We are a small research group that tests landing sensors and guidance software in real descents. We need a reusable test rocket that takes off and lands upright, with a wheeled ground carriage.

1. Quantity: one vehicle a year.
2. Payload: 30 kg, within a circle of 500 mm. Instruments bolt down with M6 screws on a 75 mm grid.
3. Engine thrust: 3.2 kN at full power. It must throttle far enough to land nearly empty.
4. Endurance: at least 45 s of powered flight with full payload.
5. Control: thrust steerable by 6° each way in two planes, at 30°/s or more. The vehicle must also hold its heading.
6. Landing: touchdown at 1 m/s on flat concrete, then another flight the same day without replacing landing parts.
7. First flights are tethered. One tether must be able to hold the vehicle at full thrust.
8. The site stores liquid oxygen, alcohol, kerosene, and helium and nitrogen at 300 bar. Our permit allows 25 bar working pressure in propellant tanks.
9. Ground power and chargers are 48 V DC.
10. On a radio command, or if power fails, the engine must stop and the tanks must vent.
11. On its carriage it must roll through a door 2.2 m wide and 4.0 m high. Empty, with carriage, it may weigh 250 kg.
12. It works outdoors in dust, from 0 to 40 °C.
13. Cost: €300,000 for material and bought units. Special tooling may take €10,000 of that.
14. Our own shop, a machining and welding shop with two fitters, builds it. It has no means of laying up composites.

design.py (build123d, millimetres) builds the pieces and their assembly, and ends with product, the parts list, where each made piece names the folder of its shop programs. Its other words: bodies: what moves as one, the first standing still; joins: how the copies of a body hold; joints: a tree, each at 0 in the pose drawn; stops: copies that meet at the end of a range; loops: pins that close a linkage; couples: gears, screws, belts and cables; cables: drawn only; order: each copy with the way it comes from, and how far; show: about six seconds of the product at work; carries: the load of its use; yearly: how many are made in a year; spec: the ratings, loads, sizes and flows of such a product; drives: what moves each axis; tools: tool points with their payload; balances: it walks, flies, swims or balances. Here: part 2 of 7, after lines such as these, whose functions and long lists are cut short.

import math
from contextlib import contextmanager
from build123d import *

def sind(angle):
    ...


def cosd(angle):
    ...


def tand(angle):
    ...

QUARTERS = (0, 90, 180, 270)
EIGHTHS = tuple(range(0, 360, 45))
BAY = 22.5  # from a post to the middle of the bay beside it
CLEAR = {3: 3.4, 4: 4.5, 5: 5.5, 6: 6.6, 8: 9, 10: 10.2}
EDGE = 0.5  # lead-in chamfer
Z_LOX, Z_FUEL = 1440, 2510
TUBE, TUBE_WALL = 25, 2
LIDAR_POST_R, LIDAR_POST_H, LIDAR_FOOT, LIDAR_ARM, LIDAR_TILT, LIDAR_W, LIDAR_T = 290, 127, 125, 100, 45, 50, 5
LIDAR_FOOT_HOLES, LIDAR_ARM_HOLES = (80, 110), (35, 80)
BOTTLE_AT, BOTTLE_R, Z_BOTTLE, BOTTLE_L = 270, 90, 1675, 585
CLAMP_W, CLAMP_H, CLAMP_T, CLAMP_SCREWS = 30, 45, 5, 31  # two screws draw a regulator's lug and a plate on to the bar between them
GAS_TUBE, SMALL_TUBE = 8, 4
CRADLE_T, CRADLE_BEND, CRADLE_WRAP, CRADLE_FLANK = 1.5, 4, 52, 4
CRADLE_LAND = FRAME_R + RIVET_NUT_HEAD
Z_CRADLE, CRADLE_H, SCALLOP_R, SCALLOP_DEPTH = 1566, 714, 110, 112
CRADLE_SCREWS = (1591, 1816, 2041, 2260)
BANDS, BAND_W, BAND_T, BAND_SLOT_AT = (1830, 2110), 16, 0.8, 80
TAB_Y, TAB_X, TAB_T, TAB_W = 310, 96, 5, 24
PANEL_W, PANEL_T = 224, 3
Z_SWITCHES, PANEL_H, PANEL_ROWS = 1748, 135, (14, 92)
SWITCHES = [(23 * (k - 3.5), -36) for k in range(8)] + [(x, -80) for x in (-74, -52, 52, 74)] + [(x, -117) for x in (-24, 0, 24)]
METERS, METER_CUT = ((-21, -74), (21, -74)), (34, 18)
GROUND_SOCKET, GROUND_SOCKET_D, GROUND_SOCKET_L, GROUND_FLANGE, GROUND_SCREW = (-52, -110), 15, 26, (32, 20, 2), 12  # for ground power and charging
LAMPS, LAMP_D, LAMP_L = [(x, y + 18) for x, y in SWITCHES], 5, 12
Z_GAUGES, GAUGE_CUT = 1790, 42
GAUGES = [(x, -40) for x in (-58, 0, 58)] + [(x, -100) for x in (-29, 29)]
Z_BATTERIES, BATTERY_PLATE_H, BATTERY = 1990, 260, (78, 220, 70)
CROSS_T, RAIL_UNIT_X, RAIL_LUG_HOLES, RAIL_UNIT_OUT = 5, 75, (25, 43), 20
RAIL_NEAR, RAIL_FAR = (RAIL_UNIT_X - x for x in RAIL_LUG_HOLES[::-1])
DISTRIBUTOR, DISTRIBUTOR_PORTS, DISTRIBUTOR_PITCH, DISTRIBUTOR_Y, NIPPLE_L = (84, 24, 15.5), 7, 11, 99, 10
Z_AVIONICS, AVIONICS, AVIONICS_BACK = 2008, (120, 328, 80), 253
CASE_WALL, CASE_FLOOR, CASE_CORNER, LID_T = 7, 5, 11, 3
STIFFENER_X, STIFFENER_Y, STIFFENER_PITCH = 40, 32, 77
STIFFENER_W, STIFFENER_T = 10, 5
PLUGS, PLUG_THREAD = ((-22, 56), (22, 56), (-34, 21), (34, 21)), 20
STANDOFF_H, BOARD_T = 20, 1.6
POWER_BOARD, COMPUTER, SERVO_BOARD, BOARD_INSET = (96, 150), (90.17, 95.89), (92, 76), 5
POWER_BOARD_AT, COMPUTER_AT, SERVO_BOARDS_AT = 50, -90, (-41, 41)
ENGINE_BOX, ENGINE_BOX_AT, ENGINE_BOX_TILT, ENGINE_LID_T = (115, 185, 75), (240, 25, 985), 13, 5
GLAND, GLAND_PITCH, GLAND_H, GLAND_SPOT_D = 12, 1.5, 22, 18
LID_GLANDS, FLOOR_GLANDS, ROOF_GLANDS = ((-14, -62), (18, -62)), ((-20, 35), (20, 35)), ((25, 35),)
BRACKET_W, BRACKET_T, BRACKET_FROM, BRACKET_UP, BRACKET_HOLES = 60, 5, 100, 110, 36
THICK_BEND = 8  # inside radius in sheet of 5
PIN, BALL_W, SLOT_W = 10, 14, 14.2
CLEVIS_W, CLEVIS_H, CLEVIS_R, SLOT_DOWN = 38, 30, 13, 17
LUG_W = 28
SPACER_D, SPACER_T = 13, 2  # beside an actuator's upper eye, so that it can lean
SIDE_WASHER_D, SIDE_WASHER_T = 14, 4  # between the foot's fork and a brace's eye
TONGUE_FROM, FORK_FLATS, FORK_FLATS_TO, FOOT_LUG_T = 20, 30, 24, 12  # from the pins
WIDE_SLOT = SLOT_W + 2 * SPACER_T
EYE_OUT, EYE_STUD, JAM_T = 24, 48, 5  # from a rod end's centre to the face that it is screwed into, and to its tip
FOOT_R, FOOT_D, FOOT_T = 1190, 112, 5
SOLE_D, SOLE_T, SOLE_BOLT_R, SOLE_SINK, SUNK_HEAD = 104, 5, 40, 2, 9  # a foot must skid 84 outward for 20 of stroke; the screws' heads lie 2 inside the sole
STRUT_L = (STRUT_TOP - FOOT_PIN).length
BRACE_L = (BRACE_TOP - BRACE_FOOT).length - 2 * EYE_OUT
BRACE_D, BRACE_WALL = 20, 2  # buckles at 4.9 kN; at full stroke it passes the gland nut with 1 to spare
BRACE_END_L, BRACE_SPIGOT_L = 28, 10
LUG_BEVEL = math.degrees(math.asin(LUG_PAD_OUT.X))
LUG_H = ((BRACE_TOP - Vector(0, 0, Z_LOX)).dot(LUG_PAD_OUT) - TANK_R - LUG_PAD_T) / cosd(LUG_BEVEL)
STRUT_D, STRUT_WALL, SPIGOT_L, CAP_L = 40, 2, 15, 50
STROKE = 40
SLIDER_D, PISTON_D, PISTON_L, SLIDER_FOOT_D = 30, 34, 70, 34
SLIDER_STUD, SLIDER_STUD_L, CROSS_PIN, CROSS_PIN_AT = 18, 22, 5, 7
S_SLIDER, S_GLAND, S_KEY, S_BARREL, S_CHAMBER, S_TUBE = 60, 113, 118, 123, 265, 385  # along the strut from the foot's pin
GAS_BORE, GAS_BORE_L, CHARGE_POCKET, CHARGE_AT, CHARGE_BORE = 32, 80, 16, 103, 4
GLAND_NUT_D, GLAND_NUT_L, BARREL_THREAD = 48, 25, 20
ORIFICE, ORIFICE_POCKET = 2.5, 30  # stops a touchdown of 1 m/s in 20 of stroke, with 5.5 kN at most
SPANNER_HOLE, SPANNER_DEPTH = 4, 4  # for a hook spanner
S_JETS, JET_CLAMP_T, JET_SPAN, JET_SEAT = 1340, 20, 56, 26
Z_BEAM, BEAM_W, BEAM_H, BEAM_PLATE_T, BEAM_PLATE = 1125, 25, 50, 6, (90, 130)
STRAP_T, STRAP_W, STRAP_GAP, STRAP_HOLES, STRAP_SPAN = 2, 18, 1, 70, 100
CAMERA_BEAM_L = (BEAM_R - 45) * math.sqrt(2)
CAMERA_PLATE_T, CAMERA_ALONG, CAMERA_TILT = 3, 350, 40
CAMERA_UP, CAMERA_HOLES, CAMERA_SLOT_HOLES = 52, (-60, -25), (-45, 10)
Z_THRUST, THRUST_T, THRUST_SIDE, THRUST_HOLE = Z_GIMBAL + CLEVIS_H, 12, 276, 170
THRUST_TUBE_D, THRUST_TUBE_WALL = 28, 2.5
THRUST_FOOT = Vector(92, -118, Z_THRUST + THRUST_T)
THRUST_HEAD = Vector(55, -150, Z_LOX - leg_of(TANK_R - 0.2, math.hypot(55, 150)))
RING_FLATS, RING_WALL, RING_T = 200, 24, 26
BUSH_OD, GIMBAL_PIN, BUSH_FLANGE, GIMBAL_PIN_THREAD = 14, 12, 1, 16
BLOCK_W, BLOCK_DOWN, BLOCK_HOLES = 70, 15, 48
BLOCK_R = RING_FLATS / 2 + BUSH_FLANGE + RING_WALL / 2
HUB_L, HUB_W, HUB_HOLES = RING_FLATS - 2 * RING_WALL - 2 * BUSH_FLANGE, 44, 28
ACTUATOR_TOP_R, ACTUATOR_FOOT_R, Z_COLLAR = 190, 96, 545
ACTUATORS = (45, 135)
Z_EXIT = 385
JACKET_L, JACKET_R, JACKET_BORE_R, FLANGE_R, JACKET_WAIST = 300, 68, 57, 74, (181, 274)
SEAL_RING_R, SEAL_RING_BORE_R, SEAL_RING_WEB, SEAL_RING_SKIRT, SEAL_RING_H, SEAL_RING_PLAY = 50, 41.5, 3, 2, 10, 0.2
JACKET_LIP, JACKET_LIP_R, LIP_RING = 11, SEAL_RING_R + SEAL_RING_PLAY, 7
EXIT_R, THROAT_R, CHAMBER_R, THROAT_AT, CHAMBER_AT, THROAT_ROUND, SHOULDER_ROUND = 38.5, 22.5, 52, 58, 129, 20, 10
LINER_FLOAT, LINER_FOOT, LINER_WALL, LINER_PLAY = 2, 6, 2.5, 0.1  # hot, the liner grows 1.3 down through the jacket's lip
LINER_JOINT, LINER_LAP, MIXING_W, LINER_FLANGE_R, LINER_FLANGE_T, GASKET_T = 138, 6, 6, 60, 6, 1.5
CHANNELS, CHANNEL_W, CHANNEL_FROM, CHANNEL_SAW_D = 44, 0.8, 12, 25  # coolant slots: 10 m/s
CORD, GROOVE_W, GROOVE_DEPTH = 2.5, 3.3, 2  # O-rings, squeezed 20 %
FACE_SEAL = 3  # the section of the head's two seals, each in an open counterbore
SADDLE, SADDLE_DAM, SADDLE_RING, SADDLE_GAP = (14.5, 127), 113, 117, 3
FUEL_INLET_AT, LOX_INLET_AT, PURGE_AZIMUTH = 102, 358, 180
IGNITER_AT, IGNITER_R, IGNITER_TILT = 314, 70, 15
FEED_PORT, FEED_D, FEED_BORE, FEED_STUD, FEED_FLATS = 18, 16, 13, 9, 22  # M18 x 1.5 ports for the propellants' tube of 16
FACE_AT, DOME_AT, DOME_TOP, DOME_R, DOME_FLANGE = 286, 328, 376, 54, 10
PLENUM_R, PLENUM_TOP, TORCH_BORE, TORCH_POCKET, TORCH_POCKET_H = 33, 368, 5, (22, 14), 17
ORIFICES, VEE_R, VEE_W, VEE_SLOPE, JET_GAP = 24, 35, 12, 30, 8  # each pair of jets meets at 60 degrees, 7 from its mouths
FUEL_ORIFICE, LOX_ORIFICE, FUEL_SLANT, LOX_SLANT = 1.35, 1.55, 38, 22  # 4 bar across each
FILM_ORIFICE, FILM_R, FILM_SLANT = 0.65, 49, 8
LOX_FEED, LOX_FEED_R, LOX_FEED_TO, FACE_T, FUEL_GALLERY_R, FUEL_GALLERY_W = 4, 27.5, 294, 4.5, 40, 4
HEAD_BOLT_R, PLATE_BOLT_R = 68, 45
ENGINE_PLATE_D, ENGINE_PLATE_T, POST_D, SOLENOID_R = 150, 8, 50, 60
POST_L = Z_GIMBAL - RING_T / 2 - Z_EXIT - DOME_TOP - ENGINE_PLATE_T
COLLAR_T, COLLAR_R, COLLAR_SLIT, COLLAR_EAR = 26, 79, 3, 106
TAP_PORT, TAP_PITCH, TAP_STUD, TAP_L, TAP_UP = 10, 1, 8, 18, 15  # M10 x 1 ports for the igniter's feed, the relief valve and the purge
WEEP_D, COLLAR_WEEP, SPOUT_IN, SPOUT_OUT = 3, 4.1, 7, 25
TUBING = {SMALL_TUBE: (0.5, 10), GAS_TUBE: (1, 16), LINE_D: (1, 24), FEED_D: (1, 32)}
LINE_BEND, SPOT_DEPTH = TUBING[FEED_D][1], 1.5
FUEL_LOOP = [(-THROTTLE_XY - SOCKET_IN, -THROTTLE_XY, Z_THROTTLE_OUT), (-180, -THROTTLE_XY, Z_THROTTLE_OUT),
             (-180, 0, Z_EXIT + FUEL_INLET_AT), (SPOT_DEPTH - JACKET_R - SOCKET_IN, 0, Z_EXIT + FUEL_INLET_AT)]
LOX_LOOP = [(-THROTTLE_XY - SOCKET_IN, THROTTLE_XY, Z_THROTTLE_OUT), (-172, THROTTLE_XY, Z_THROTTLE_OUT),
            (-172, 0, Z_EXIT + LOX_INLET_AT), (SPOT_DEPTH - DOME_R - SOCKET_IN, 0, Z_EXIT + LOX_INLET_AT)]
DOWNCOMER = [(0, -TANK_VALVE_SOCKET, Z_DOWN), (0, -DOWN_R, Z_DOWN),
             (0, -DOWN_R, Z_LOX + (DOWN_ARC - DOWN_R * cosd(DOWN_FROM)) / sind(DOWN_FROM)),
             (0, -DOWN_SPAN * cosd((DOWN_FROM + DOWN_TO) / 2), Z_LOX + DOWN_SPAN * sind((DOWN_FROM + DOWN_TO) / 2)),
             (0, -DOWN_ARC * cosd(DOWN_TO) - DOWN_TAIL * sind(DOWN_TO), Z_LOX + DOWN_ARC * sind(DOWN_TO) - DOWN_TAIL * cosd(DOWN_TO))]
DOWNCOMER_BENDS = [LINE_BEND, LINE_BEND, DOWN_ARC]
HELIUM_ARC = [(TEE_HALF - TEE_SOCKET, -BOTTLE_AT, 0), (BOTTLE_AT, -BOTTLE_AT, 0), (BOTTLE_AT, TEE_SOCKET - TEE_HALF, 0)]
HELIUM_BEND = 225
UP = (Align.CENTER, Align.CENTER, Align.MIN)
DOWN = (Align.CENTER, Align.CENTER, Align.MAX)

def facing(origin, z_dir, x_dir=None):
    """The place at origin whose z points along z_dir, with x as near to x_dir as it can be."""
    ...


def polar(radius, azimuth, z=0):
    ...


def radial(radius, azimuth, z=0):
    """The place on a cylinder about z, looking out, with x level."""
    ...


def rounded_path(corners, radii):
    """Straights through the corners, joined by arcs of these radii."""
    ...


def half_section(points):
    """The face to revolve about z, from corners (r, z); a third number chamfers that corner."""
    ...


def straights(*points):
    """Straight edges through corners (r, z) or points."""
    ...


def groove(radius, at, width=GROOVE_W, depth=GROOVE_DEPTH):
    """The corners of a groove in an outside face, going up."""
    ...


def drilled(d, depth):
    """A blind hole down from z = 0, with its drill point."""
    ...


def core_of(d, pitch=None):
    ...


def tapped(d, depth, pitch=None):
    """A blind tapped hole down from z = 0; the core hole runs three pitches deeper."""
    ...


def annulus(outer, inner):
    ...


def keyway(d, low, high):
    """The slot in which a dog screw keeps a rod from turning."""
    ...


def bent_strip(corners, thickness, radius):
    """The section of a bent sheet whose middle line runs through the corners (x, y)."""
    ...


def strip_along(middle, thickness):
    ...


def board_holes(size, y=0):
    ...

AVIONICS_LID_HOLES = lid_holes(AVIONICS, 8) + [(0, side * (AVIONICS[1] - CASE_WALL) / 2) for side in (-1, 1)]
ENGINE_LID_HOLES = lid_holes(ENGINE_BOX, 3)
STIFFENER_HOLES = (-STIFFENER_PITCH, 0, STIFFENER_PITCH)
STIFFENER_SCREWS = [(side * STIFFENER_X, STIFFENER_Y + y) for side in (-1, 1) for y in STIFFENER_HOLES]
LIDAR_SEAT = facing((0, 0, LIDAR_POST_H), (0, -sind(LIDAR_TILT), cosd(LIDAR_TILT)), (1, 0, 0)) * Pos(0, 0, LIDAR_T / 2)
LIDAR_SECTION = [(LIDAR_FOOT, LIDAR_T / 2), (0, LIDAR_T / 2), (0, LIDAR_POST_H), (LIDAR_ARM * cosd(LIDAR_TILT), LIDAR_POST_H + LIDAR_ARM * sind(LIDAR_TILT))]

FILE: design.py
def make_lidar_bracket():
    with BuildPart() as bracket:
        extrude(Plane.YZ * bent_strip(LIDAR_SECTION, LIDAR_T, THICK_BEND), LIDAR_W / 2, both=True)
        with Locations(*[Pos(0, y, LIDAR_T) for y in LIDAR_FOOT_HOLES], *[LIDAR_SEAT * Pos(0, y) for y in LIDAR_ARM_HOLES]):
            Hole(CLEAR[5] / 2, LIDAR_T)
    return bracket.part


# ================================================================ bottle cradles and rigid lines
def cradle_line():
    """The cradle's inner face, seen from above."""
    crease = CRADLE_BEND + CRADLE_T
    flank = polar(BOTTLE_R, CRADLE_WRAP) + polar(CRADLE_FLANK + crease * tand(CRADLE_WRAP / 2), CRADLE_WRAP + 90)
    land = polar(CRADLE_LAND, BAY) + Vector(0, BOTTLE_AT)
    knee = land + polar((flank.Y - land.Y) / sind(BAY), BAY + 90)
    right = [flank, knee, land + polar(TUBE / 2, BAY + 90)]
    corners = [*[Vector(-p.X, p.Y) for p in right[::-1]], polar(BOTTLE_R / cosd(CRADLE_WRAP), 0), *right]
    return rounded_path(corners, [CRADLE_BEND, crease, BOTTLE_R, crease, CRADLE_BEND])


def make_cradle():
    with BuildPart() as windows:
        with BuildSketch(Plane.XZ):
            with Locations((0, SCALLOP_DEPTH - SCALLOP_R), (0, CRADLE_H - SCALLOP_DEPTH + SCALLOP_R)):
                Circle(SCALLOP_R)
            with Locations((0, 0), (0, CRADLE_H)):
                Rectangle(2 * SCALLOP_R, 2 * (SCALLOP_DEPTH - SCALLOP_R))
            with Locations(*[(side * BAND_SLOT_AT, z - Z_CRADLE) for side in (-1, 1) for z in BANDS]):
                Rectangle(16, BAND_W + 3)
        extrude(amount=2 * BOTTLE_R)
    skins = [face for edge in cradle_line().edges() for face in (Face.extrude(edge, (0, 0, CRADLE_H)) - windows.part).faces()]
    with BuildPart() as cradle:
        for skin in skins:
            thicken(skin, CRADLE_T if skin.normal_at().Y < 0 else -CRADLE_T)
        with Locations(*[Pos(0, BOTTLE_AT) * radial(CRADLE_LAND, side * BAY, z - Z_CRADLE) for side in (-1, 1) for z in CRADLE_SCREWS]):
            Hole(CLEAR[5] / 2, 2 * CRADLE_T)
    return cradle.part


def bent_tube(corners, radii, d):
    path = rounded_path(corners, radii)
    with BuildPart() as tube:
        sweep(Plane(path @ 0, z_dir=path % 0) * annulus(d / 2, d / 2 - TUBING[d][0]), path)
    return tube.part


def make_helium_line():
    return bent_tube(HELIUM_ARC, [HELIUM_BEND], GAS_TUBE)


def make_fuel_downcomer():
    return bent_tube(DOWNCOMER, DOWNCOMER_BENDS, FEED_D)


def make_fuel_loop():
    return bent_tube(FUEL_LOOP, [LINE_BEND] * 2, FEED_D)


def make_oxygen_loop():
    return bent_tube(LOX_LOOP, [LINE_BEND] * 2, FEED_D)


def make_supply_line():
    return bent_tube(*RUNS["Supply line"])


def make_charging_line():
    return bent_tube(*RUNS["Charging line"])


def make_filter_line():
    return bent_tube(*RUNS["Filter line"])


def make_manifold_line():
    return bent_tube(*RUNS["Manifold line"])


def make_main_regulator_line():
    return bent_tube(*RUNS["Main regulator line"])


def make_fuel_regulator_line():
    return bent_tube(*RUNS["Fuel regulator line"])


def make_pilot_regulator_line():
    return bent_tube(*RUNS["Pilot regulator line"])


def make_jet_regulator_line():
    return bent_tube(*RUNS["Jet regulator line"])


def make_oxygen_pressure_line():
    return bent_tube(*RUNS["Oxygen pressure line"])


def make_fuel_pressure_line():
    return bent_tube(*RUNS["Fuel pressure line"])


def make_oxygen_vent_line():
    return bent_tube(*RUNS["Oxygen vent line"])


def make_oxygen_relief_line():
    return bent_tube(*RUNS["Oxygen relief line"])


def make_fuel_vent_line():
    return bent_tube(*RUNS["Fuel vent line"])


def make_fuel_relief_line():
    return bent_tube(*RUNS["Fuel relief line"])


def make_fuel_tap_line():
    return bent_tube(*RUNS["Fuel tap line"])


def make_oxygen_tap_line():
    return bent_tube(*RUNS["Oxygen tap line"])


def make_igniter_fuel_line():
    return bent_tube(*RUNS["Igniter fuel line"])


def make_igniter_oxygen_line():
    return bent_tube(*RUNS["Igniter oxygen line"])


def make_fuel_purge_line():
    return bent_tube(*RUNS["Fuel purge line"])


def make_oxygen_purge_line():
    return bent_tube(*RUNS["Oxygen purge line"])


def make_weep_spout():
    """Drips what passes a throttle's stem seal clear of its sleeve"""
    with BuildPart() as spout:
        extrude(annulus(SMALL_TUBE / 2, SMALL_TUBE / 2 - TUBING[SMALL_TUBE][0]), SPOUT_IN + SPOUT_OUT)
    return spout.part


def make_clamp_plate():
    """Lies behind a chevron bar, and takes a regulator's two screws"""
    with BuildPart() as plate:
        with BuildSketch():
            RectangleRounded(CLAMP_W, CLAMP_H, 3)
        extrude(amount=CLAMP_T)
        with GridLocations(0, CLAMP_SCREWS, 1, 2):
            Hole(5 / 2)
    return plate.part


# ================================================================ panels and boxes
def shield_outline():
    """The outline of the switch and gauge panels, hanging from y = 0."""
    side, knee = PANEL_W / 2, -PANEL_ROWS[1] - 10
    return [(side, 0), (-side, 0), (-side, knee), (28 - side, knee), (-55, -PANEL_H), (55, -PANEL_H), (side - 28, knee), (side, knee)]


PANEL_SCREWS = [(side * TAB_X, -down) for side in (-1, 1) for down in PANEL_ROWS]


def make_switch_panel():
    with BuildPart() as panel:
        with BuildSketch() as outline:
            Polygon(*shield_outline(), align=None)
            fillet(outline.vertices(), 5)
            with Locations(*PANEL_SCREWS):
                Circle(CLEAR[5] / 2, mode=Mode.SUBTRACT)
            with Locations(*SWITCHES):
                Circle(12.3 / 2, mode=Mode.SUBTRACT)
            with Locations(*LAMPS):
                Circle((LAMP_D + 0.2) / 2, mode=Mode.SUBTRACT)
            with Locations(*METERS):
                Rectangle(*METER_CUT, mode=Mode.SUBTRACT)
            with Locations(GROUND_SOCKET):
                Circle((GROUND_SOCKET_D + 0.4) / 2, mode=Mode.SUBTRACT)
            with Locations(*[(GROUND_SOCKET[0] + side * GROUND_SCREW, GROUND_SOCKET[1]) for side in (-1, 1)]):
                Circle(3 / 2, mode=Mode.SUBTRACT)
        extrude(amount=PANEL_T)
    return panel.part


def make_gauge_panel():
    with BuildPart() as panel:
        with BuildSketch() as outline:
            Polygon(*shield_outline(), align=None)
            fillet(outline.vertices(), 5)
            with Locations(*PANEL_SCREWS):
                Circle(CLEAR[5] / 2, mode=Mode.SUBTRACT)
            with Locations(*GAUGES):
                Circle(GAUGE_CUT / 2, mode=Mode.SUBTRACT)
        extrude(amount=PANEL_T)
    return panel.part


BATTERY_PLATE_SCREWS = [(side * TAB_X, up * (BATTERY_PLATE_H / 2 - 14)) for side in (-1, 1) for up in (-1, 1)]
BATTERY_X, BATTERY_HOLES = 42, 160


def make_battery_plate():
    with BuildPart() as plate:
        with BuildSketch():
            RectangleRounded(PANEL_W, BATTERY_PLATE_H, 6)
            with Locations(*BATTERY_PLATE_SCREWS):
                Circle(CLEAR[5] / 2, mode=Mode.SUBTRACT)
            with GridLocations(2 * BATTERY_X, BATTERY_HOLES, 2, 2):
                Circle(CLEAR[5] / 2, mode=Mode.SUBTRACT)
        extrude(amount=PANEL_T)
    return plate.part


RAIL_HOLES = [0, *[side * (RAIL_UNIT_X - x) for side in (-1, 1) for x in RAIL_LUG_HOLES]]


def make_cross_rail():
    with BuildPart() as rail:
        with BuildSketch():
            RectangleRounded(PANEL_W, TAB_W, 5)
            with GridLocations(2 * TAB_X, 0, 2, 1):
                Circle(CLEAR[5] / 2, mode=Mode.SUBTRACT)
            with Locations(*[(x, 0) for x in RAIL_HOLES]):
                Circle(5 / 2, mode=Mode.SUBTRACT)
        extrude(amount=CROSS_T)
    return rail.part


def case_shell(size, screws, posts):
    """A milled case, open toward +z, with tapped holes for its lid and its boards' posts."""
    width, height, depth = size
    with BuildPart() as case:
        Box(width, height, depth, align=UP)
        with BuildSketch(Plane.XY.offset(CASE_FLOOR)):
            RectangleRounded(width - 2 * CASE_WALL, height - 2 * CASE_WALL, CASE_CORNER)
        extrude(amount=depth, mode=Mode.SUBTRACT)
        with Locations(*[(x, y, depth) for x, y in screws]):
            add(tapped(3, 7), mode=Mode.SUBTRACT)
        with Locations(*[(x, y, CASE_FLOOR) for x, y in posts]):
            Hole(3 / 2, CASE_FLOOR)
    return case.part


def wall_place(size, x, depth, side):
    """On the upper (1) or lower (-1) end wall of a case, looking out."""
    return facing((x, side * size[1] / 2, depth), (0, side, 0), (1, 0, 0))


AVIONICS_POSTS = board_holes(POWER_BOARD, POWER_BOARD_AT) + board_holes(COMPUTER, COMPUTER_AT)
SERVO_POSTS = [spot for y in SERVO_BOARDS_AT for spot in board_holes(SERVO_BOARD, y)]
AVIONICS_GLANDS = [(x, 40) for x in (-36, -12, 12, 36)]


def make_avionics_case():
    with BuildPart() as case:
        add(case_shell(AVIONICS, AVIONICS_LID_HOLES, AVIONICS_POSTS))
        with Locations(*[wall_place(AVIONICS, x, depth, 1) for x, depth in PLUGS]):
            Hole(PLUG_THREAD / 2, CASE_WALL + CASE_CORNER)
        with Locations(*[wall_place(AVIONICS, x, depth, -1) for x, depth in AVIONICS_GLANDS]):
            Hole(GLAND / 2, CASE_WALL + 1)
    return case.part


def make_avionics_lid():
    with BuildPart() as lid:
        with BuildSketch():
            RectangleRounded(*AVIONICS[:2], 1)
            with Locations(*AVIONICS_LID_HOLES, *STIFFENER_SCREWS):
                Circle(CLEAR[3] / 2, mode=Mode.SUBTRACT)
        extrude(amount=LID_T)
    return lid.part


def make_lid_stiffener():
    """Takes three of the lid's six inner screws, and keeps it from drumming in the engine's noise"""
    with BuildPart() as stiffener:
        with BuildSketch():
            RectangleRounded(STIFFENER_W, 2 * (STIFFENER_PITCH + STIFFENER_W), 2)
            with Locations(*[(0, y) for y in STIFFENER_HOLES]):
                Circle(3 / 2, mode=Mode.SUBTRACT)
        extrude(amount=STIFFENER_T)
    return stiffener.part


EAR_ROOT = AVIONICS[0] / 2 - TAB_X


def make_upper_ear():
    with BuildPart() as ear:
        with BuildSketch():
            Polygon((EAR_ROOT, -17), (14, -17), (14, 17), (EAR_ROOT, 17), align=None)
            Circle(CLEAR[5] / 2, mode=Mode.SUBTRACT)
        extrude(amount=PANEL_T / 2, both=True)
    return ear.part


def make_lower_ear():
    with BuildPart() as ear:
        with BuildSketch():
            Polygon((EAR_ROOT, 20), (-18, -14), (14, -14), (14, 62), (EAR_ROOT, 45), align=None)
            Circle(CLEAR[5] / 2, mode=Mode.SUBTRACT)
        extrude(amount=PANEL_T / 2, both=True)
    return ear.part


ENGINE_BOX_PLACE = facing(ENGINE_BOX_AT, (0, -1, 0), (cosd(ENGINE_BOX_TILT), 0, -sind(ENGINE_BOX_TILT)))
ENGINE_BOX_SCREWS = [facing((-ENGINE_BOX[0] / 2, y, ENGINE_BOX[2] / 2), (-1, 0, 0)) for y in (-25, 25)]


def make_engine_box():
    with BuildPart() as case:
        add(case_shell(ENGINE_BOX, ENGINE_LID_HOLES, SERVO_POSTS))
        with Locations(*[wall_place(ENGINE_BOX, *spot, -1) for spot in FLOOR_GLANDS], *[wall_place(ENGINE_BOX, *spot, 1) for spot in ROOF_GLANDS]):
            Hole(GLAND / 2, CASE_WALL + 1)
        with Locations(*ENGINE_BOX_SCREWS):
            Hole(5 / 2, CASE_WALL + 1)
    return case.part


def make_engine_box_lid():
    with BuildPart() as lid:
        with BuildSketch():
            RectangleRounded(*ENGINE_BOX[:2], 1)
            with Locations(*ENGINE_LID_HOLES):
                Circle(CLEAR[3] / 2, mode=Mode.SUBTRACT)
            with Locations(*LID_GLANDS):
                Circle(GLAND / 2, mode=Mode.SUBTRACT)
        extrude(amount=ENGINE_LID_T)
    return lid.part


BRACKET_AT = Vector(0, ENGINE_BOX_AT[1] - ENGINE_BOX[2] / 2, Z_THRUST + THRUST_T)
BRACKET_FEET = [(BRACKET_FROM + 18, BRACKET_AT.Y + side * BRACKET_HOLES / 2) for side in (-1, 1)]


def bracket_section():
    side = (ENGINE_BOX_PLACE * Pos(-(ENGINE_BOX[0] + BRACKET_T) / 2, 0, 0)).position - BRACKET_AT
    knee = side.X - (side.Z - BRACKET_T / 2) * tand(ENGINE_BOX_TILT)
    return [(BRACKET_FROM, BRACKET_T / 2), (knee, BRACKET_T / 2), (knee + BRACKET_UP * tand(ENGINE_BOX_TILT), BRACKET_T / 2 + BRACKET_UP)]


def make_box_bracket():
    with BuildPart() as bracket:
        extrude(Plane.XZ * bent_strip(bracket_section(), BRACKET_T, THICK_BEND), BRACKET_W / 2, both=True)
        with Locations(*[Pos(x, y - BRACKET_AT.Y) for x, y in BRACKET_FEET], *[Pos(-BRACKET_AT) * ENGINE_BOX_PLACE * screw for screw in ENGINE_BOX_SCREWS]):
            Hole(CLEAR[5] / 2, 2 * BRACKET_T)
    return bracket.part


def circuit_board(size):
    with BuildPart() as board:
        with BuildSketch():
            RectangleRounded(*size, 6)
            with Locations(*board_holes(size)):
                Circle(3.2 / 2, mode=Mode.SUBTRACT)
        extrude(amount=BOARD_T)
    return board.part


def make_power_board():
    """Fuses, the abort relay, the logic supply and the valve drivers"""
    return circuit_board(POWER_BOARD)


def make_servo_board():
    """One three-phase drive on the CAN bus"""
    return circuit_board(SERVO_BOARD)


# ================================================================ legs
def fork(width, height, slot=SLOT_W):
    """A fork whose pin lies along y at the origin, and whose base is at z = -height."""
    with BuildPart() as part:
        with BuildSketch(Plane.XZ):
            Circle(CLEVIS_R)
            Rectangle(2 * CLEVIS_R, height, align=(Align.CENTER, Align.MAX))
        extrude(amount=width / 2, both=True)
        with Locations((0, 0, -SLOT_DOWN)):
            Box(4 * CLEVIS_R, slot, 2 * height, align=UP, mode=Mode.SUBTRACT)
        with Locations(radial(0, 0)):
            Hole(PIN / 2)
    return part.part


def make_clevis():
    return fork(CLEVIS_W, CLEVIS_H)


def make_actuator_clevis():
    return fork(CLEVIS_W, CLEVIS_H, WIDE_SLOT)


def make_ball_spacer():
    with BuildPart() as spacer:
        extrude(annulus(SPACER_D / 2, CLEAR[PIN] / 2), SPACER_T)
    return spacer.part


def make_side_washer():
    with BuildPart() as washer:
        extrude(annulus(SIDE_WASHER_D / 2, CLEAR[PIN] / 2), SIDE_WASHER_T)
    return washer.part


def make_brace_lug():
    with BuildPart() as lug:
        add(fork(LUG_W, LUG_H + LUG_W))
        split(bisect_by=Plane((0, 0, -LUG_H), z_dir=(0, sind(LUG_BEVEL), cosd(LUG_BEVEL))))
    return lug.part


SOLE_SCREWS = [polar(SOLE_BOLT_R, azimuth + 45) for azimuth in QUARTERS]


def make_foot_pad():
    with BuildPart() as pad:
        Cylinder(FOOT_D / 2, FOOT_T, align=UP)
        with Locations(*SOLE_SCREWS):
            Hole(4 / 2)
    return pad.part


def make_foot_sole():
    """Lets the foot skid outward, so that the damper can stroke. It is changed when it has worn to its screws"""
    with BuildPart() as sole:
        revolve(half_section([(0, 0), (SOLE_D / 2, 0, 2), (SOLE_D / 2, SOLE_T), (0, SOLE_T)]), Axis.Z)
        with Locations(*[facing(screw, (0, 0, -1)) for screw in SOLE_SCREWS]):
            CounterSinkHole(CLEAR[4] / 2, SUNK_HEAD / 2 + SOLE_SINK, counter_sink_angle=90)
    return sole.part


def make_foot_lug():
    """Stands on the pad, and swings in the foot's fork; its pin lies along z."""
    with BuildPart() as lug:
        with BuildSketch():
            Circle(CLEVIS_R)
            Rectangle(2 * CLEVIS_R, CLEVIS_H, align=(Align.CENTER, Align.MAX))
        extrude(amount=FOOT_LUG_T / 2, both=True)
        Hole(CLEAR[PIN] / 2)
    return lug.part


EYE_THREAD = EYE_STUD - EYE_OUT + 3
BRACE_TUBE_L = BRACE_L - 2 * BRACE_END_L


def make_brace():
    with BuildPart() as brace:
        extrude(annulus(BRACE_D / 2, BRACE_D / 2 - BRACE_WALL), BRACE_TUBE_L)
    return brace.part


def make_brace_end():
    """Welded into each end of a brace, and tapped for the rod end; the tube drains through it"""
    spigot, core = BRACE_D / 2 - BRACE_WALL - 0.15, core_of(PIN) / 2
    with BuildPart() as plug:
        revolve(half_section([(core, -BRACE_SPIGOT_L), (spigot, -BRACE_SPIGOT_L, EDGE), (spigot, 0), (BRACE_D / 2, 0), (BRACE_D / 2, BRACE_END_L, EDGE), (PIN / 2, BRACE_END_L),
                              (PIN / 2, BRACE_END_L - EYE_THREAD), (core, BRACE_END_L - EYE_THREAD)]), Axis.Z)
    return plug.part


STRUT_TUBE_L = STRUT_L - EYE_OUT - CAP_L - S_TUBE
SPIGOT_R = STRUT_D / 2 - STRUT_WALL - 0.15


def make_strut_tube():
    with BuildPart() as tube:
        extrude(annulus(STRUT_D / 2, STRUT_D / 2 - STRUT_WALL), STRUT_TUBE_L)
    return tube.part


def flats(across, start, way):
    """What is milled off both sides of a round piece, from a height on, up (1) or down (-1)."""
    return [Pos(0, side * (across + STRUT_D) / 2, start + way * STRUT_D) * Box(STRUT_D, STRUT_D, 2 * STRUT_D, mode=Mode.PRIVATE) for side in (-1, 1)]


CAP_PIN = CAP_L + EYE_OUT


def cap_blank():
    """The strut's cap as turned."""
    crown = Edge.make_three_point_arc((CLEVIS_R, 0, CAP_PIN), (CLEVIS_R * cosd(45), 0, CAP_PIN + CLEVIS_R * sind(45)), (0, 0, CAP_PIN + CLEVIS_R))
    rest = straights(crown @ 1, (0, -SPIGOT_L), (SPIGOT_R - 1, -SPIGOT_L), (SPIGOT_R, 1 - SPIGOT_L), (SPIGOT_R, 0), (STRUT_D / 2, 0), (STRUT_D / 2, CAP_L - 10), (CLEVIS_R, CAP_L), crown @ 0)
    with BuildPart() as blank:
        revolve(Face(Wire([crown, *rest])), Axis.Z)
    return blank.part


def make_strut_cap():
    """Its tongue fills the tank's fork, so that the strut can neither lean nor roll."""
    with BuildPart() as cap:
        add(cap_blank())
        add(flats(BALL_W, CAP_PIN - TONGUE_FROM, 1), mode=Mode.SUBTRACT)
        with Locations(radial(0, 0, CAP_PIN)):
            Hole(PIN / 2)
    return cap.part


CHAMBER_L, CHARGE_PORT = S_TUBE - S_CHAMBER, radial(STRUT_D / 2, 0, CHARGE_AT)


def make_gas_chamber():
    """Closes the damper: it and the barrel hold 55 ml of oil, and the nitrogen above it"""
    socket, roof = STRUT_D / 2 - STRUT_WALL, SPIGOT_L + GAS_BORE_L
    with BuildPart() as chamber:
        revolve(half_section([(socket, 0), (STRUT_D / 2, 0), (STRUT_D / 2, CHAMBER_L), (SPIGOT_R, CHAMBER_L), (SPIGOT_R, CHAMBER_L + SPIGOT_L, 1), (0, CHAMBER_L + SPIGOT_L),
                              (0, CHARGE_AT + 7), (CHARGE_POCKET / 2, CHARGE_AT + 7), (CHARGE_POCKET / 2, roof), (GAS_BORE / 2, roof), (GAS_BORE / 2, SPIGOT_L + 0.5),
                              (socket, SPIGOT_L + 0.5)]), Axis.Z)
        with Locations(CHARGE_PORT):
            add(tapped(8, 8, 1), mode=Mode.SUBTRACT)
            Hole(CHARGE_BORE / 2, STRUT_D / 2)
    return chamber.part


BARREL_L, BARREL_BORE_L = S_CHAMBER - S_BARREL, PISTON_L + STROKE
ORIFICE_TOP = BARREL_BORE_L + 12


def make_damper_barrel():
    """The piston drives oil through the orifice in its roof, against the nitrogen in the gas chamber"""
    outer, bore = STRUT_D / 2, PISTON_D / 2
    with BuildPart() as barrel:
        revolve(half_section([(bore, 0, EDGE), (outer, 0, 1), *groove(outer, BARREL_THREAD - 1.5, 3, 1.1), (outer, BARREL_L), (SPIGOT_R, BARREL_L),
                              (SPIGOT_R, BARREL_L + SPIGOT_L, 1), (ORIFICE_POCKET / 2, BARREL_L + SPIGOT_L), (ORIFICE_POCKET / 2, ORIFICE_TOP),
                              (ORIFICE / 2, ORIFICE_TOP), (ORIFICE / 2, BARREL_BORE_L), (bore, BARREL_BORE_L)]), Axis.Z)
    return barrel.part


SPANNER_SPOTS = [radial(GLAND_NUT_D / 2, azimuth, 6) for azimuth in (0, 180)]
GLAND_KEY = radial(GLAND_NUT_D / 2, 90, S_KEY - S_GLAND)  # its dog screw keeps the slider from turning


def make_gland_nut():
    lip, outer = S_BARREL - S_GLAND, GLAND_NUT_D / 2
    with BuildPart() as nut:
        revolve(half_section([(SLIDER_D / 2, 0, EDGE), (outer, 0, 2), (outer, GLAND_NUT_L, 1), (STRUT_D / 2, GLAND_NUT_L), (STRUT_D / 2, lip + 3),
                              (STRUT_D / 2 + 0.3, lip + 3), (STRUT_D / 2 + 0.3, lip), (SLIDER_D / 2, lip)]), Axis.Z)
        with Locations(*SPANNER_SPOTS):
            add(drilled(SPANNER_HOLE, SPANNER_DEPTH), mode=Mode.SUBTRACT)
        with Locations(GLAND_KEY):
            Hole(6 / 2, outer)
    return nut.part


SLIDER_L = S_BARREL - S_SLIDER + PISTON_L
PISTON_RINGS = (SLIDER_L - 22, SLIDER_L - 10)
SLIDER_KEYWAY = (S_KEY - S_SLIDER - STROKE - 1, S_KEY - S_SLIDER + 1)


def make_slider():
    """The cross pin's hole is drilled through slider and foot together, once the fork stands square."""
    rod, piston, slot = SLIDER_D / 2 - 0.04, PISTON_D / 2 - 0.04, keyway(SLIDER_D, *SLIDER_KEYWAY)
    with BuildPart() as slider:
        revolve(half_section([(0, SLIDER_STUD_L + 2), (SLIDER_STUD / 2, SLIDER_STUD_L + 2), (SLIDER_STUD / 2, 0), (rod, 0, 1), (rod, SLIDER_L - PISTON_L), (piston, SLIDER_L - PISTON_L, EDGE),
                              *[p for at in PISTON_RINGS for p in groove(piston, at, depth=GROOVE_DEPTH - 0.04)], (piston, SLIDER_L, 1), (0, SLIDER_L)]), Axis.Z)
        with Locations(radial(0, 0, CROSS_PIN_AT)):
            Hole(CROSS_PIN / 2)
        add(slot, mode=Mode.SUBTRACT)
    return slider.part


FOOT_SLOT = FOOT_LUG_T + 0.2


def foot_blank():
    """The slider's foot as turned; its origin is the pin."""
    radius, stud, top = SLIDER_FOOT_D / 2, SLIDER_STUD / 2 - 0.02, S_SLIDER + SLIDER_STUD_L
    toe = Edge.make_three_point_arc((0, 0, -radius), (radius * sind(45), 0, -radius * cosd(45)), (radius, 0, 0))
    rest = straights(toe @ 1, (radius, S_SLIDER - 1), (radius - 1, S_SLIDER), (stud, S_SLIDER), (stud, top - 1), (stud - 1, top), (0, top), toe @ 0)
    with BuildPart() as blank:
        revolve(Face(Wire([toe, *rest])), Axis.Z)
    return blank.part


def make_slider_foot():
    """A fork that holds the foot's bolt square to the strut, so that the two braces on that bolt can't sway."""
    with BuildPart() as foot:
        add(foot_blank())
        add(flats(FORK_FLATS, FORK_FLATS_TO, -1), mode=Mode.SUBTRACT)
        with Locations((0, 0, SLOT_DOWN)):
            Box(STRUT_D, FOOT_SLOT, STRUT_D, align=DOWN, mode=Mode.SUBTRACT)
        for d, z in ((PIN, 0), (CROSS_PIN, S_SLIDER + CROSS_PIN_AT)):
            with Locations(radial(0, 0, z)):
                Hole(d / 2)
    return foot.part


JET_EAR, JET_SCREW_AT, JET_EAR_W = 42, 33, 13


def make_jet_clamp():
    """A slit collar on a strut; two roll jets stand on it by their studs, and blow opposite ways."""
    with BuildPart() as clamp:
        with BuildSketch() as outline:
            Circle(STRUT_D / 2 + 6)
            with Locations((0, -JET_SEAT)):
                Rectangle(JET_SPAN + 24, 22, align=(Align.CENTER, Align.MIN))
            Rectangle(2 * JET_EAR_W, JET_EAR, align=(Align.CENTER, Align.MIN))
            fillet([v for v in outline.vertices() if abs(v.X) > 1], 3.5)
            Circle(STRUT_D / 2, mode=Mode.SUBTRACT)
            Rectangle(COLLAR_SLIT, 2 * JET_EAR, align=(Align.CENTER, Align.MIN), mode=Mode.SUBTRACT)
        extrude(amount=JET_CLAMP_T / 2, both=True)
        with Locations(*[facing((side * JET_SPAN / 2, -JET_SEAT, 0), (0, -1, 0)) for side in (-1, 1)]):
            add(tapped(10, 10, 1), mode=Mode.SUBTRACT)
        with Locations(facing((JET_EAR_W, JET_SCREW_AT, 0), (1, 0, 0))):
            Hole(CLEAR[5] / 2, JET_EAR_W)
            Hole(5 / 2, 2 * JET_EAR_W)
    return clamp.part

def make_beam_plate():
    with BuildPart() as plate:
        with BuildSketch():
            RectangleRounded(*BEAM_PLATE, 10)
            with GridLocations(STRAP_HOLES, STRAP_SPAN, 2, 2):
                Circle(6 / 2, mode=Mode.SUBTRACT)
        extrude(amount=BEAM_PLATE_T)
    return plate.part


def strap_line():
    """The middle of the strap, which hangs below the plate's face at y = 0."""
    radius, foot, centre = (STRUT_D + STRAP_T) / 2, -STRAP_GAP - STRAP_T / 2, -STRUT_D / 2
    legs = [rounded_path([(side * (STRAP_HOLES / 2 + 9), foot), (side * radius, foot), (side * radius, centre)], [1.5 * STRAP_T]) for side in (-1, 1)]
    return Wire([*legs[0].edges(), Edge.make_three_point_arc((-radius, centre), (0, centre - radius), (radius, centre)), *legs[1].edges()])


def make_beam_strap():
    """Its feet stand clear of the plate, so that the screws draw it on to the strut."""
    with BuildPart() as strap:
        extrude(Plane.XZ * strip_along(strap_line(), STRAP_T), STRAP_W / 2, both=True)
        with GridLocations(STRAP_HOLES, 0, 2, 1):
            Hole(CLEAR[6] / 2)
    return strap.part


def beam_section():
    """A T-slot profile of 25 by 50: two slots in each wide face, and a hollow core."""
    with BuildSketch() as section:
        Rectangle(BEAM_W, BEAM_H)
        with GridLocations(BEAM_W - 2, BEAM_H / 2, 2, 2):
            Rectangle(2, 6.5, mode=Mode.SUBTRACT)
        with GridLocations(BEAM_W - 10, BEAM_H / 2, 2, 2):
            Rectangle(6, 12, mode=Mode.SUBTRACT)
        Rectangle(BEAM_W - 5, 8, mode=Mode.SUBTRACT)
    return section.face()


def make_camera_beam():
    with BuildPart() as beam:
        with Locations((0, 0, -BEAM_W)):
            add(Solid.extrude(beam_section(), (0, 0, CAMERA_BEAM_L + BEAM_W)))
        split(bisect_by=Plane((0, 0, 0), z_dir=(1, 0, 1)))
    return beam.part


CAMERA_SEAT = Pos(20, CAMERA_UP) * Rot(0, 0, -CAMERA_TILT)


def make_camera_plate():
    with BuildPart() as plate:
        with BuildSketch() as outline:
            Polygon((-70, -5), (20, -85), (95, -30), (-30, 125), (-70, 95), align=None)
            fillet(outline.vertices(), 8)
            with Locations(*[(x, BEAM_H / 4) for x in CAMERA_SLOT_HOLES], *[CAMERA_SEAT * Pos(x, 0) for x in CAMERA_HOLES]):
                Circle(CLEAR[5] / 2, mode=Mode.SUBTRACT)
        extrude(amount=CAMERA_PLATE_T)
    return plate.part


# ================================================================ thrust frame and gimbal
def thrust_tube_place(side):
    foot, head = (Vector(side * p.X, p.Y, p.Z) for p in (THRUST_FOOT, THRUST_HEAD))
    return facing(foot, head - foot, (1, 0, 0))


def thrust_tube_cuts(side):
    """The planes of a thrust tube's two ends, in its own coordinates, looking into the tube."""
    place, head = thrust_tube_place(side), Vector(side * THRUST_HEAD.X, THRUST_HEAD.Y, THRUST_HEAD.Z)
    return [Plane(place.inverse() * end) for end in (Pos(place.position), facing(head, head - Vector(0, 0, Z_LOX)))]


def thrust_tube(side):
    with BuildPart() as tube:
        extrude(annulus(THRUST_TUBE_D / 2, THRUST_TUBE_D / 2 - THRUST_TUBE_WALL), 2 * (THRUST_HEAD - THRUST_FOOT).length, both=True)
        for end in thrust_tube_cuts(side):
            split(bisect_by=end)
    return tube.part


def make_right_thrust_tube():
    return thrust_tube(1)


def make_left_thrust_tube():
    return thrust_tube(-1)


BLOCK_SCREWS = [polar(BLOCK_R, azimuth) + polar(side * BLOCK_HOLES / 2, azimuth + 90) for azimuth in (ACTUATORS[0], ACTUATORS[0] + 180) for side in (-1, 1)]
DISTRIBUTOR_FEET = [(side * RAIL_NEAR, DISTRIBUTOR_Y) for side in (-1, 1)]


def make_thrust_plate():
    with BuildPart() as plate:
        with BuildSketch() as outline:
            RectangleRounded(THRUST_SIDE, THRUST_SIDE, 15)
            with Locations(*[polar(ACTUATOR_TOP_R, azimuth) for azimuth in ACTUATORS]):
                Circle(28)
            with Locations(*[polar(THRUST_SIDE / 2 + 75, azimuth) for azimuth in (0, 180, 270)]):
                Circle(100, mode=Mode.SUBTRACT)
            Circle(THRUST_HOLE / 2, mode=Mode.SUBTRACT)
        extrude(amount=THRUST_T)
        with Locations(*BLOCK_SCREWS):
            Hole(8 / 2)
        with Locations(*BRACKET_FEET, *DISTRIBUTOR_FEET):
            Hole(5 / 2)
    return plate.part


def make_pillow_block():
    """Its bore lies along z; it is screwed up against the thrust plate at y = CLEVIS_H."""
    with BuildPart() as block:
        with BuildSketch() as outline:
            with Locations((0, CLEVIS_H)):
                Rectangle(BLOCK_W, CLEVIS_H + BLOCK_DOWN, align=(Align.CENTER, Align.MAX))
            fillet(outline.vertices().group_by(Axis.Y)[0], 3)
        extrude(amount=RING_WALL / 2, both=True)
        Hole(BUSH_OD / 2)
        with Locations(*[radial(0, 0) * Pos(side * BLOCK_HOLES / 2, 0) for side in (-1, 1)]):
            Hole(CLEAR[8] / 2)
    return block.part


def make_gimbal_ring():
    """It swings about y in the pillow blocks, and carries the hub's bushes along x."""
    with BuildPart() as ring:
        with BuildSketch() as outline:
            RegularPolygon(RING_FLATS / 2, 8, major_radius=False, rotation=BAY)
            RegularPolygon(RING_FLATS / 2 - RING_WALL, 8, major_radius=False, rotation=BAY, mode=Mode.SUBTRACT)
            fillet(outline.vertices(), 12)
        extrude(amount=RING_T / 2, both=True)
        with Locations(radial(0, 90)):
            Hole(BUSH_OD / 2)
        with Locations(radial(0, 0)):
            Hole(10 / 2)
    return ring.part


def make_gimbal_hub():
    with BuildPart() as hub:
        with BuildSketch() as outline:
            Polygon(*[(end * x, end * side * y) for end in (1, -1) for x, side, y in ((30, -1, HUB_W / 2), (HUB_L / 2, -1, 14), (HUB_L / 2, 1, 14), (30, 1, HUB_W / 2))], align=None)
            fillet(outline.vertices(), 3)
        extrude(amount=RING_T / 2, both=True)
        with GridLocations(HUB_HOLES, 0, 2, 1):
            Hole(CLEAR[8] / 2)
        with Locations(radial(HUB_L / 2, 90), radial(HUB_L / 2, 270)):
            add(tapped(10, GIMBAL_PIN_THREAD + 3), mode=Mode.SUBTRACT)
    return hub.part


def make_thrust_post():
    with BuildPart() as post:
        Cylinder(POST_D / 2, POST_L, align=UP)
        with Locations((-HUB_HOLES / 2, 0, POST_L), (HUB_HOLES / 2, 0, POST_L)):
            add(tapped(8, 22), mode=Mode.SUBTRACT)
    return post.part


PLATE_SCREWS = [polar(PLATE_BOLT_R, azimuth + 45) for azimuth in QUARTERS]
ENGINE_VALVES = {0: ("Igniter valve", "igniter fuel"), 270: ("Igniter valve", "igniter oxygen"), PURGE_AZIMUTH: ("Purge valve", "oxygen purge"), 90: ("Purge valve", "fuel purge")}


def make_engine_plate():
    with BuildPart() as plate:
        Cylinder(ENGINE_PLATE_D / 2, ENGINE_PLATE_T, align=UP)
        with Locations(*PLATE_SCREWS):
            Hole(CLEAR[6] / 2)
        with Locations(*[polar(SOLENOID_R + 6, azimuth) for azimuth in ENGINE_VALVES]):
            Hole(10 / 2)
    return plate.part


# ================================================================ engine
HEAD_SCREWS = [polar(HEAD_BOLT_R, azimuth) for azimuth in EIGHTHS]
JACKET_SHOULDER = Z_COLLAR + COLLAR_T / 2 - Z_EXIT
SPOT_D, FEED_SPOT_D, TAP_SPOT_D = 24, 27, 18


def line_port(radius, azimuth, z):
    """The spot face of a port in a round wall."""
    return radial(radius - SPOT_DEPTH, azimuth, z)


def make_jacket():
    """The liner hangs in its mouth by a flange, and its seal ring slides in the lip. The second port lets helium blow the fuel out after a burn."""
    ledge, gland = FACE_AT - LINER_FLANGE_T, LINER_FLANGE_R + FACE_SEAL
    with BuildPart() as jacket:
        revolve(half_section([(JACKET_LIP_R, 0, EDGE), (JACKET_R, 0, 1), (JACKET_R, JACKET_SHOULDER), (FLANGE_R, JACKET_SHOULDER, EDGE),
                              *groove(FLANGE_R, sum(JACKET_WAIST) / 2, JACKET_WAIST[1] - JACKET_WAIST[0], FLANGE_R - JACKET_R), (FLANGE_R, JACKET_L, EDGE),
                              (gland, JACKET_L), (gland, JACKET_L - FACE_SEAL), (LINER_FLANGE_R, JACKET_L - FACE_SEAL), (LINER_FLANGE_R, ledge), (JACKET_BORE_R, ledge, 1),
                              (JACKET_BORE_R, JACKET_LIP), (JACKET_LIP_R, JACKET_LIP), *groove(JACKET_LIP_R, LIP_RING, depth=SEAL_RING_PLAY - GROOVE_DEPTH)[::-1]]), Axis.Z)
        with Locations(*[screw + Vector(0, 0, JACKET_L) for screw in HEAD_SCREWS]):
            add(tapped(6, 14), mode=Mode.SUBTRACT)
        for azimuth, spot_d, port in ((270, FEED_SPOT_D, FEED_PORT), (PURGE_AZIMUTH, TAP_SPOT_D, TAP_PORT)):
            with Locations(line_port(JACKET_R, azimuth, FUEL_INLET_AT)):
                Cylinder(spot_d / 2, 5, align=UP, mode=Mode.SUBTRACT)
                Hole(port / 2, JACKET_R - JACKET_BORE_R + 1)
    return jacket.part


def contour(out, low, high, shoulder=SHOULDER_ROUND):
    """The hot wall of nozzle and chamber, moved out by out, from one height to another."""
    nozzle = lambda z: EXIT_R + (THROAT_R - EXIT_R) * (z - LINER_FLOAT) / (THROAT_AT - LINER_FLOAT) + out
    corners = [(nozzle(low), 0, low), (THROAT_R + out, 0, THROAT_AT)]
    if high < CHAMBER_AT:
        corners.append((THROAT_R + (CHAMBER_R - THROAT_R) * (high - THROAT_AT) / (CHAMBER_AT - THROAT_AT) + out, 0, high))
    else:
        corners += [(CHAMBER_R + out, 0, CHAMBER_AT), (CHAMBER_R + out, 0, high)]
    return rounded_path(corners, [THROAT_ROUND, shoulder])


LINER_R = JACKET_BORE_R - LINER_PLAY
LINER_OUT = LINER_R - CHAMBER_R
CHANNEL_FLOOR = CHAMBER_R + LINER_WALL
MIXING_R = CHANNEL_FLOOR - 0.2  # the ribs stop either side of the brazed joint, so that the slots of the two pieces needn't line up
LAP_R = (CHAMBER_R + MIXING_R) / 2
LINER_NECK_R, LINER_FOOT_R = (contour(LINER_OUT, CHANNEL_FROM, LINER_JOINT) @ 0).X, SEAL_RING_BORE_R + 1


def channel_floor():
    return contour(LINER_WALL, CHANNEL_FROM, LINER_JOINT)


def throat():
    """The height of the narrowest place."""
    return contour(0, LINER_FLOAT, LINER_JOINT).order_edges()[1].arc_center.Z


def liner_blank():
    """The liner as turned."""
    top, shoulder, ribs_end = LINER_JOINT + LINER_LAP, LINER_FLOAT + SEAL_RING_WEB, LINER_JOINT - MIXING_W / 2
    hot, cold = contour(0, LINER_FLOAT, top), contour(LINER_OUT, CHANNEL_FROM, ribs_end, 0)
    low = straights(hot @ 0, (SEAL_RING_BORE_R, LINER_FLOAT), (SEAL_RING_BORE_R, shoulder), (LINER_FOOT_R, shoulder), (LINER_FOOT_R, LINER_FOOT), (LINER_NECK_R, LINER_FOOT), cold @ 0)
    high = straights(cold @ 1, (MIXING_R, ribs_end), (MIXING_R, LINER_JOINT), (LAP_R - 0.03, LINER_JOINT), (LAP_R - 0.03, top), hot @ 1)
    with BuildPart() as blank:
        revolve(Face(Wire([*hot.edges(), *cold.edges(), *low, *high])), Axis.Z)
    return blank.part


def make_liner():
    """Nozzle and throat. Fuel enters its slots below the saddles; each slot runs out on the saw's radius"""
    floor, radius = channel_floor(), CHANNEL_SAW_D / 2
    out = Vector(0, 1, 0).cross(floor % 0)
    centre = floor @ 0 + out * radius
    run_out = Edge.make_three_point_arc(floor @ 0, centre - floor % 0 * radius, centre + out * radius)
    outline = Face(Wire([*floor.edges(), run_out, *straights(run_out @ 1, (FLANGE_R, LINER_JOINT), floor @ 1)]))
    channel = Solid.extrude(outline.moved(Pos(0, -CHANNEL_W / 2)), (0, CHANNEL_W, 0))
    with BuildPart() as liner:
        add(liner_blank())
        with PolarLocations(0, CHANNELS, 180 / CHANNELS):
            add(channel, mode=Mode.SUBTRACT)
    return liner.part


def make_seal_ring():
    """Brazed on the liner's foot. Stainless carries little heat, and the fuel turns into the slots in its trough"""
    bore, web, top = SEAL_RING_BORE_R + 0.03, LINER_FLOAT + SEAL_RING_WEB, LINER_FLOAT + SEAL_RING_H
    return turned([(bore, LINER_FLOAT), (SEAL_RING_R, LINER_FLOAT, 1), (SEAL_RING_R, top), (SEAL_RING_R - SEAL_RING_SKIRT, top), (SEAL_RING_R - SEAL_RING_SKIRT, web), (bore, web)])


def barrel_blank():
    """The liner's barrel as turned."""
    ribs_from, flange, rim = LINER_JOINT + MIXING_W / 2, FACE_AT - LINER_FLANGE_T, LINER_FLANGE_R - LINER_PLAY
    return turned([(LAP_R, LINER_JOINT), (MIXING_R, LINER_JOINT), (MIXING_R, ribs_from), (LINER_R, ribs_from), (LINER_R, flange), (rim, flange), (rim, FACE_AT),
                   (CHAMBER_R, FACE_AT), (CHAMBER_R, LINER_JOINT + LINER_LAP), (LAP_R, LINER_JOINT + LINER_LAP)])


def barrel_floor():
    return Wire(straights((CHANNEL_FLOOR, LINER_JOINT), (CHANNEL_FLOOR, FACE_AT)))


def make_liner_barrel():
    """The chamber, brazed on the liner. Its slots run out through its flange, round the injector's face"""
    with BuildPart() as barrel:
        add(barrel_blank())
        with Locations((0, 0, LINER_JOINT)):
            with PolarLocations(CHANNEL_FLOOR, CHANNELS, 180 / CHANNELS):
                Box(CHANNEL_SAW_D, CHANNEL_W, JACKET_L, align=(Align.MIN, Align.CENTER, Align.MIN), mode=Mode.SUBTRACT)
    return barrel.part


def saddle_blank():
    """The saddle as turned, before it is halved."""
    inner, gap = contour(LINER_OUT + 0.05, *SADDLE), LINER_R - SADDLE_GAP
    outside = straights(inner @ 0, (gap, SADDLE[0]), (gap, SADDLE_DAM), (LINER_R, SADDLE_DAM), *groove(LINER_R, SADDLE_RING, depth=GROOVE_DEPTH - LINER_PLAY), (LINER_R, SADDLE[1]), inner @ 1)
    with BuildPart() as blank:
        revolve(Face(Wire([*inner.edges(), *outside])), Axis.Z)
    return blank.part


def make_saddle():
    """Two of these close the slots round the throat; fuel runs down their outside, and the ring on their dam lets none past"""
    with BuildPart() as saddle:
        add(saddle_blank())
        split(bisect_by=Plane.YZ)
    return saddle.part


IGNITER_AZIMUTH, TRANSDUCER_AZIMUTH = 360 - BAY, 180 + BAY
FILM_AZIMUTHS = [360 * (k + 0.5) / ORIFICES for k in range(ORIFICES)]
ORIFICE_AZIMUTHS = [azimuth for azimuth in FILM_AZIMUTHS if azimuth not in (IGNITER_AZIMUTH, TRANSDUCER_AZIMUTH)]
VEE_DEPTH, JET_DEPTH = VEE_W / 2 * tand(VEE_SLOPE), (VEE_W - JET_GAP) / 2 * tand(VEE_SLOPE)
PLENUM_FLOOR = DOME_AT - FACE_SEAL
TORCH_L = (IGNITER_R - TORCH_POCKET[1] + 2) / cosd(IGNITER_TILT)


def orifices():
    """Mouths (looking the way of the jet), size and drilled length of the oxygen, fuel and film orifices."""
    rows = ((ORIFICE_AZIMUTHS, VEE_R - JET_GAP / 2, JET_DEPTH, LOX_SLANT, LOX_ORIFICE, LOX_FEED_TO - FACE_AT + 1),
            (ORIFICE_AZIMUTHS, VEE_R + JET_GAP / 2, JET_DEPTH, -FUEL_SLANT, FUEL_ORIFICE, FACE_T + 1),
            (FILM_AZIMUTHS, FILM_R, 0, FILM_SLANT, FILM_ORIFICE, FACE_T + 0.5))
    return [([facing(polar(radius, azimuth, FACE_AT + up), polar(sind(slant), azimuth, -cosd(slant))) for azimuth in azimuths], d, (top - up) / cosd(slant))
            for azimuths, radius, up, slant, d, top in rows]


def torch_port(azimuth):
    """The spot face for the igniter or the chamber's sensor, in the injector's flange."""
    return facing(polar(IGNITER_R, azimuth, IGNITER_AT), polar(cosd(IGNITER_TILT), azimuth, sind(IGNITER_TILT)), polar(1, azimuth + 90))


def injector_blank():
    """The injector as turned."""
    seat, gallery, gland = FACE_AT + GASKET_T, FACE_AT + FACE_T, PLENUM_R + FACE_SEAL
    pilot, spigot = CHAMBER_R - LINER_PLAY, LINER_FLANGE_R - 0.05
    return turned([(0, FACE_AT + TORCH_POCKET_H), (TORCH_POCKET[1], FACE_AT + TORCH_POCKET_H), (TORCH_POCKET[0], FACE_AT), (pilot, FACE_AT), (pilot, seat), (CHANNEL_FLOOR, seat),
                   (CHANNEL_FLOOR, gallery), (FUEL_GALLERY_R, gallery), (FUEL_GALLERY_R, gallery + FUEL_GALLERY_W), (spigot, gallery + FUEL_GALLERY_W), (spigot, JACKET_L),
                   (FLANGE_R, JACKET_L, EDGE), (FLANGE_R, DOME_AT, EDGE), (gland, DOME_AT), (gland, PLENUM_FLOOR), (0, PLENUM_FLOOR)])
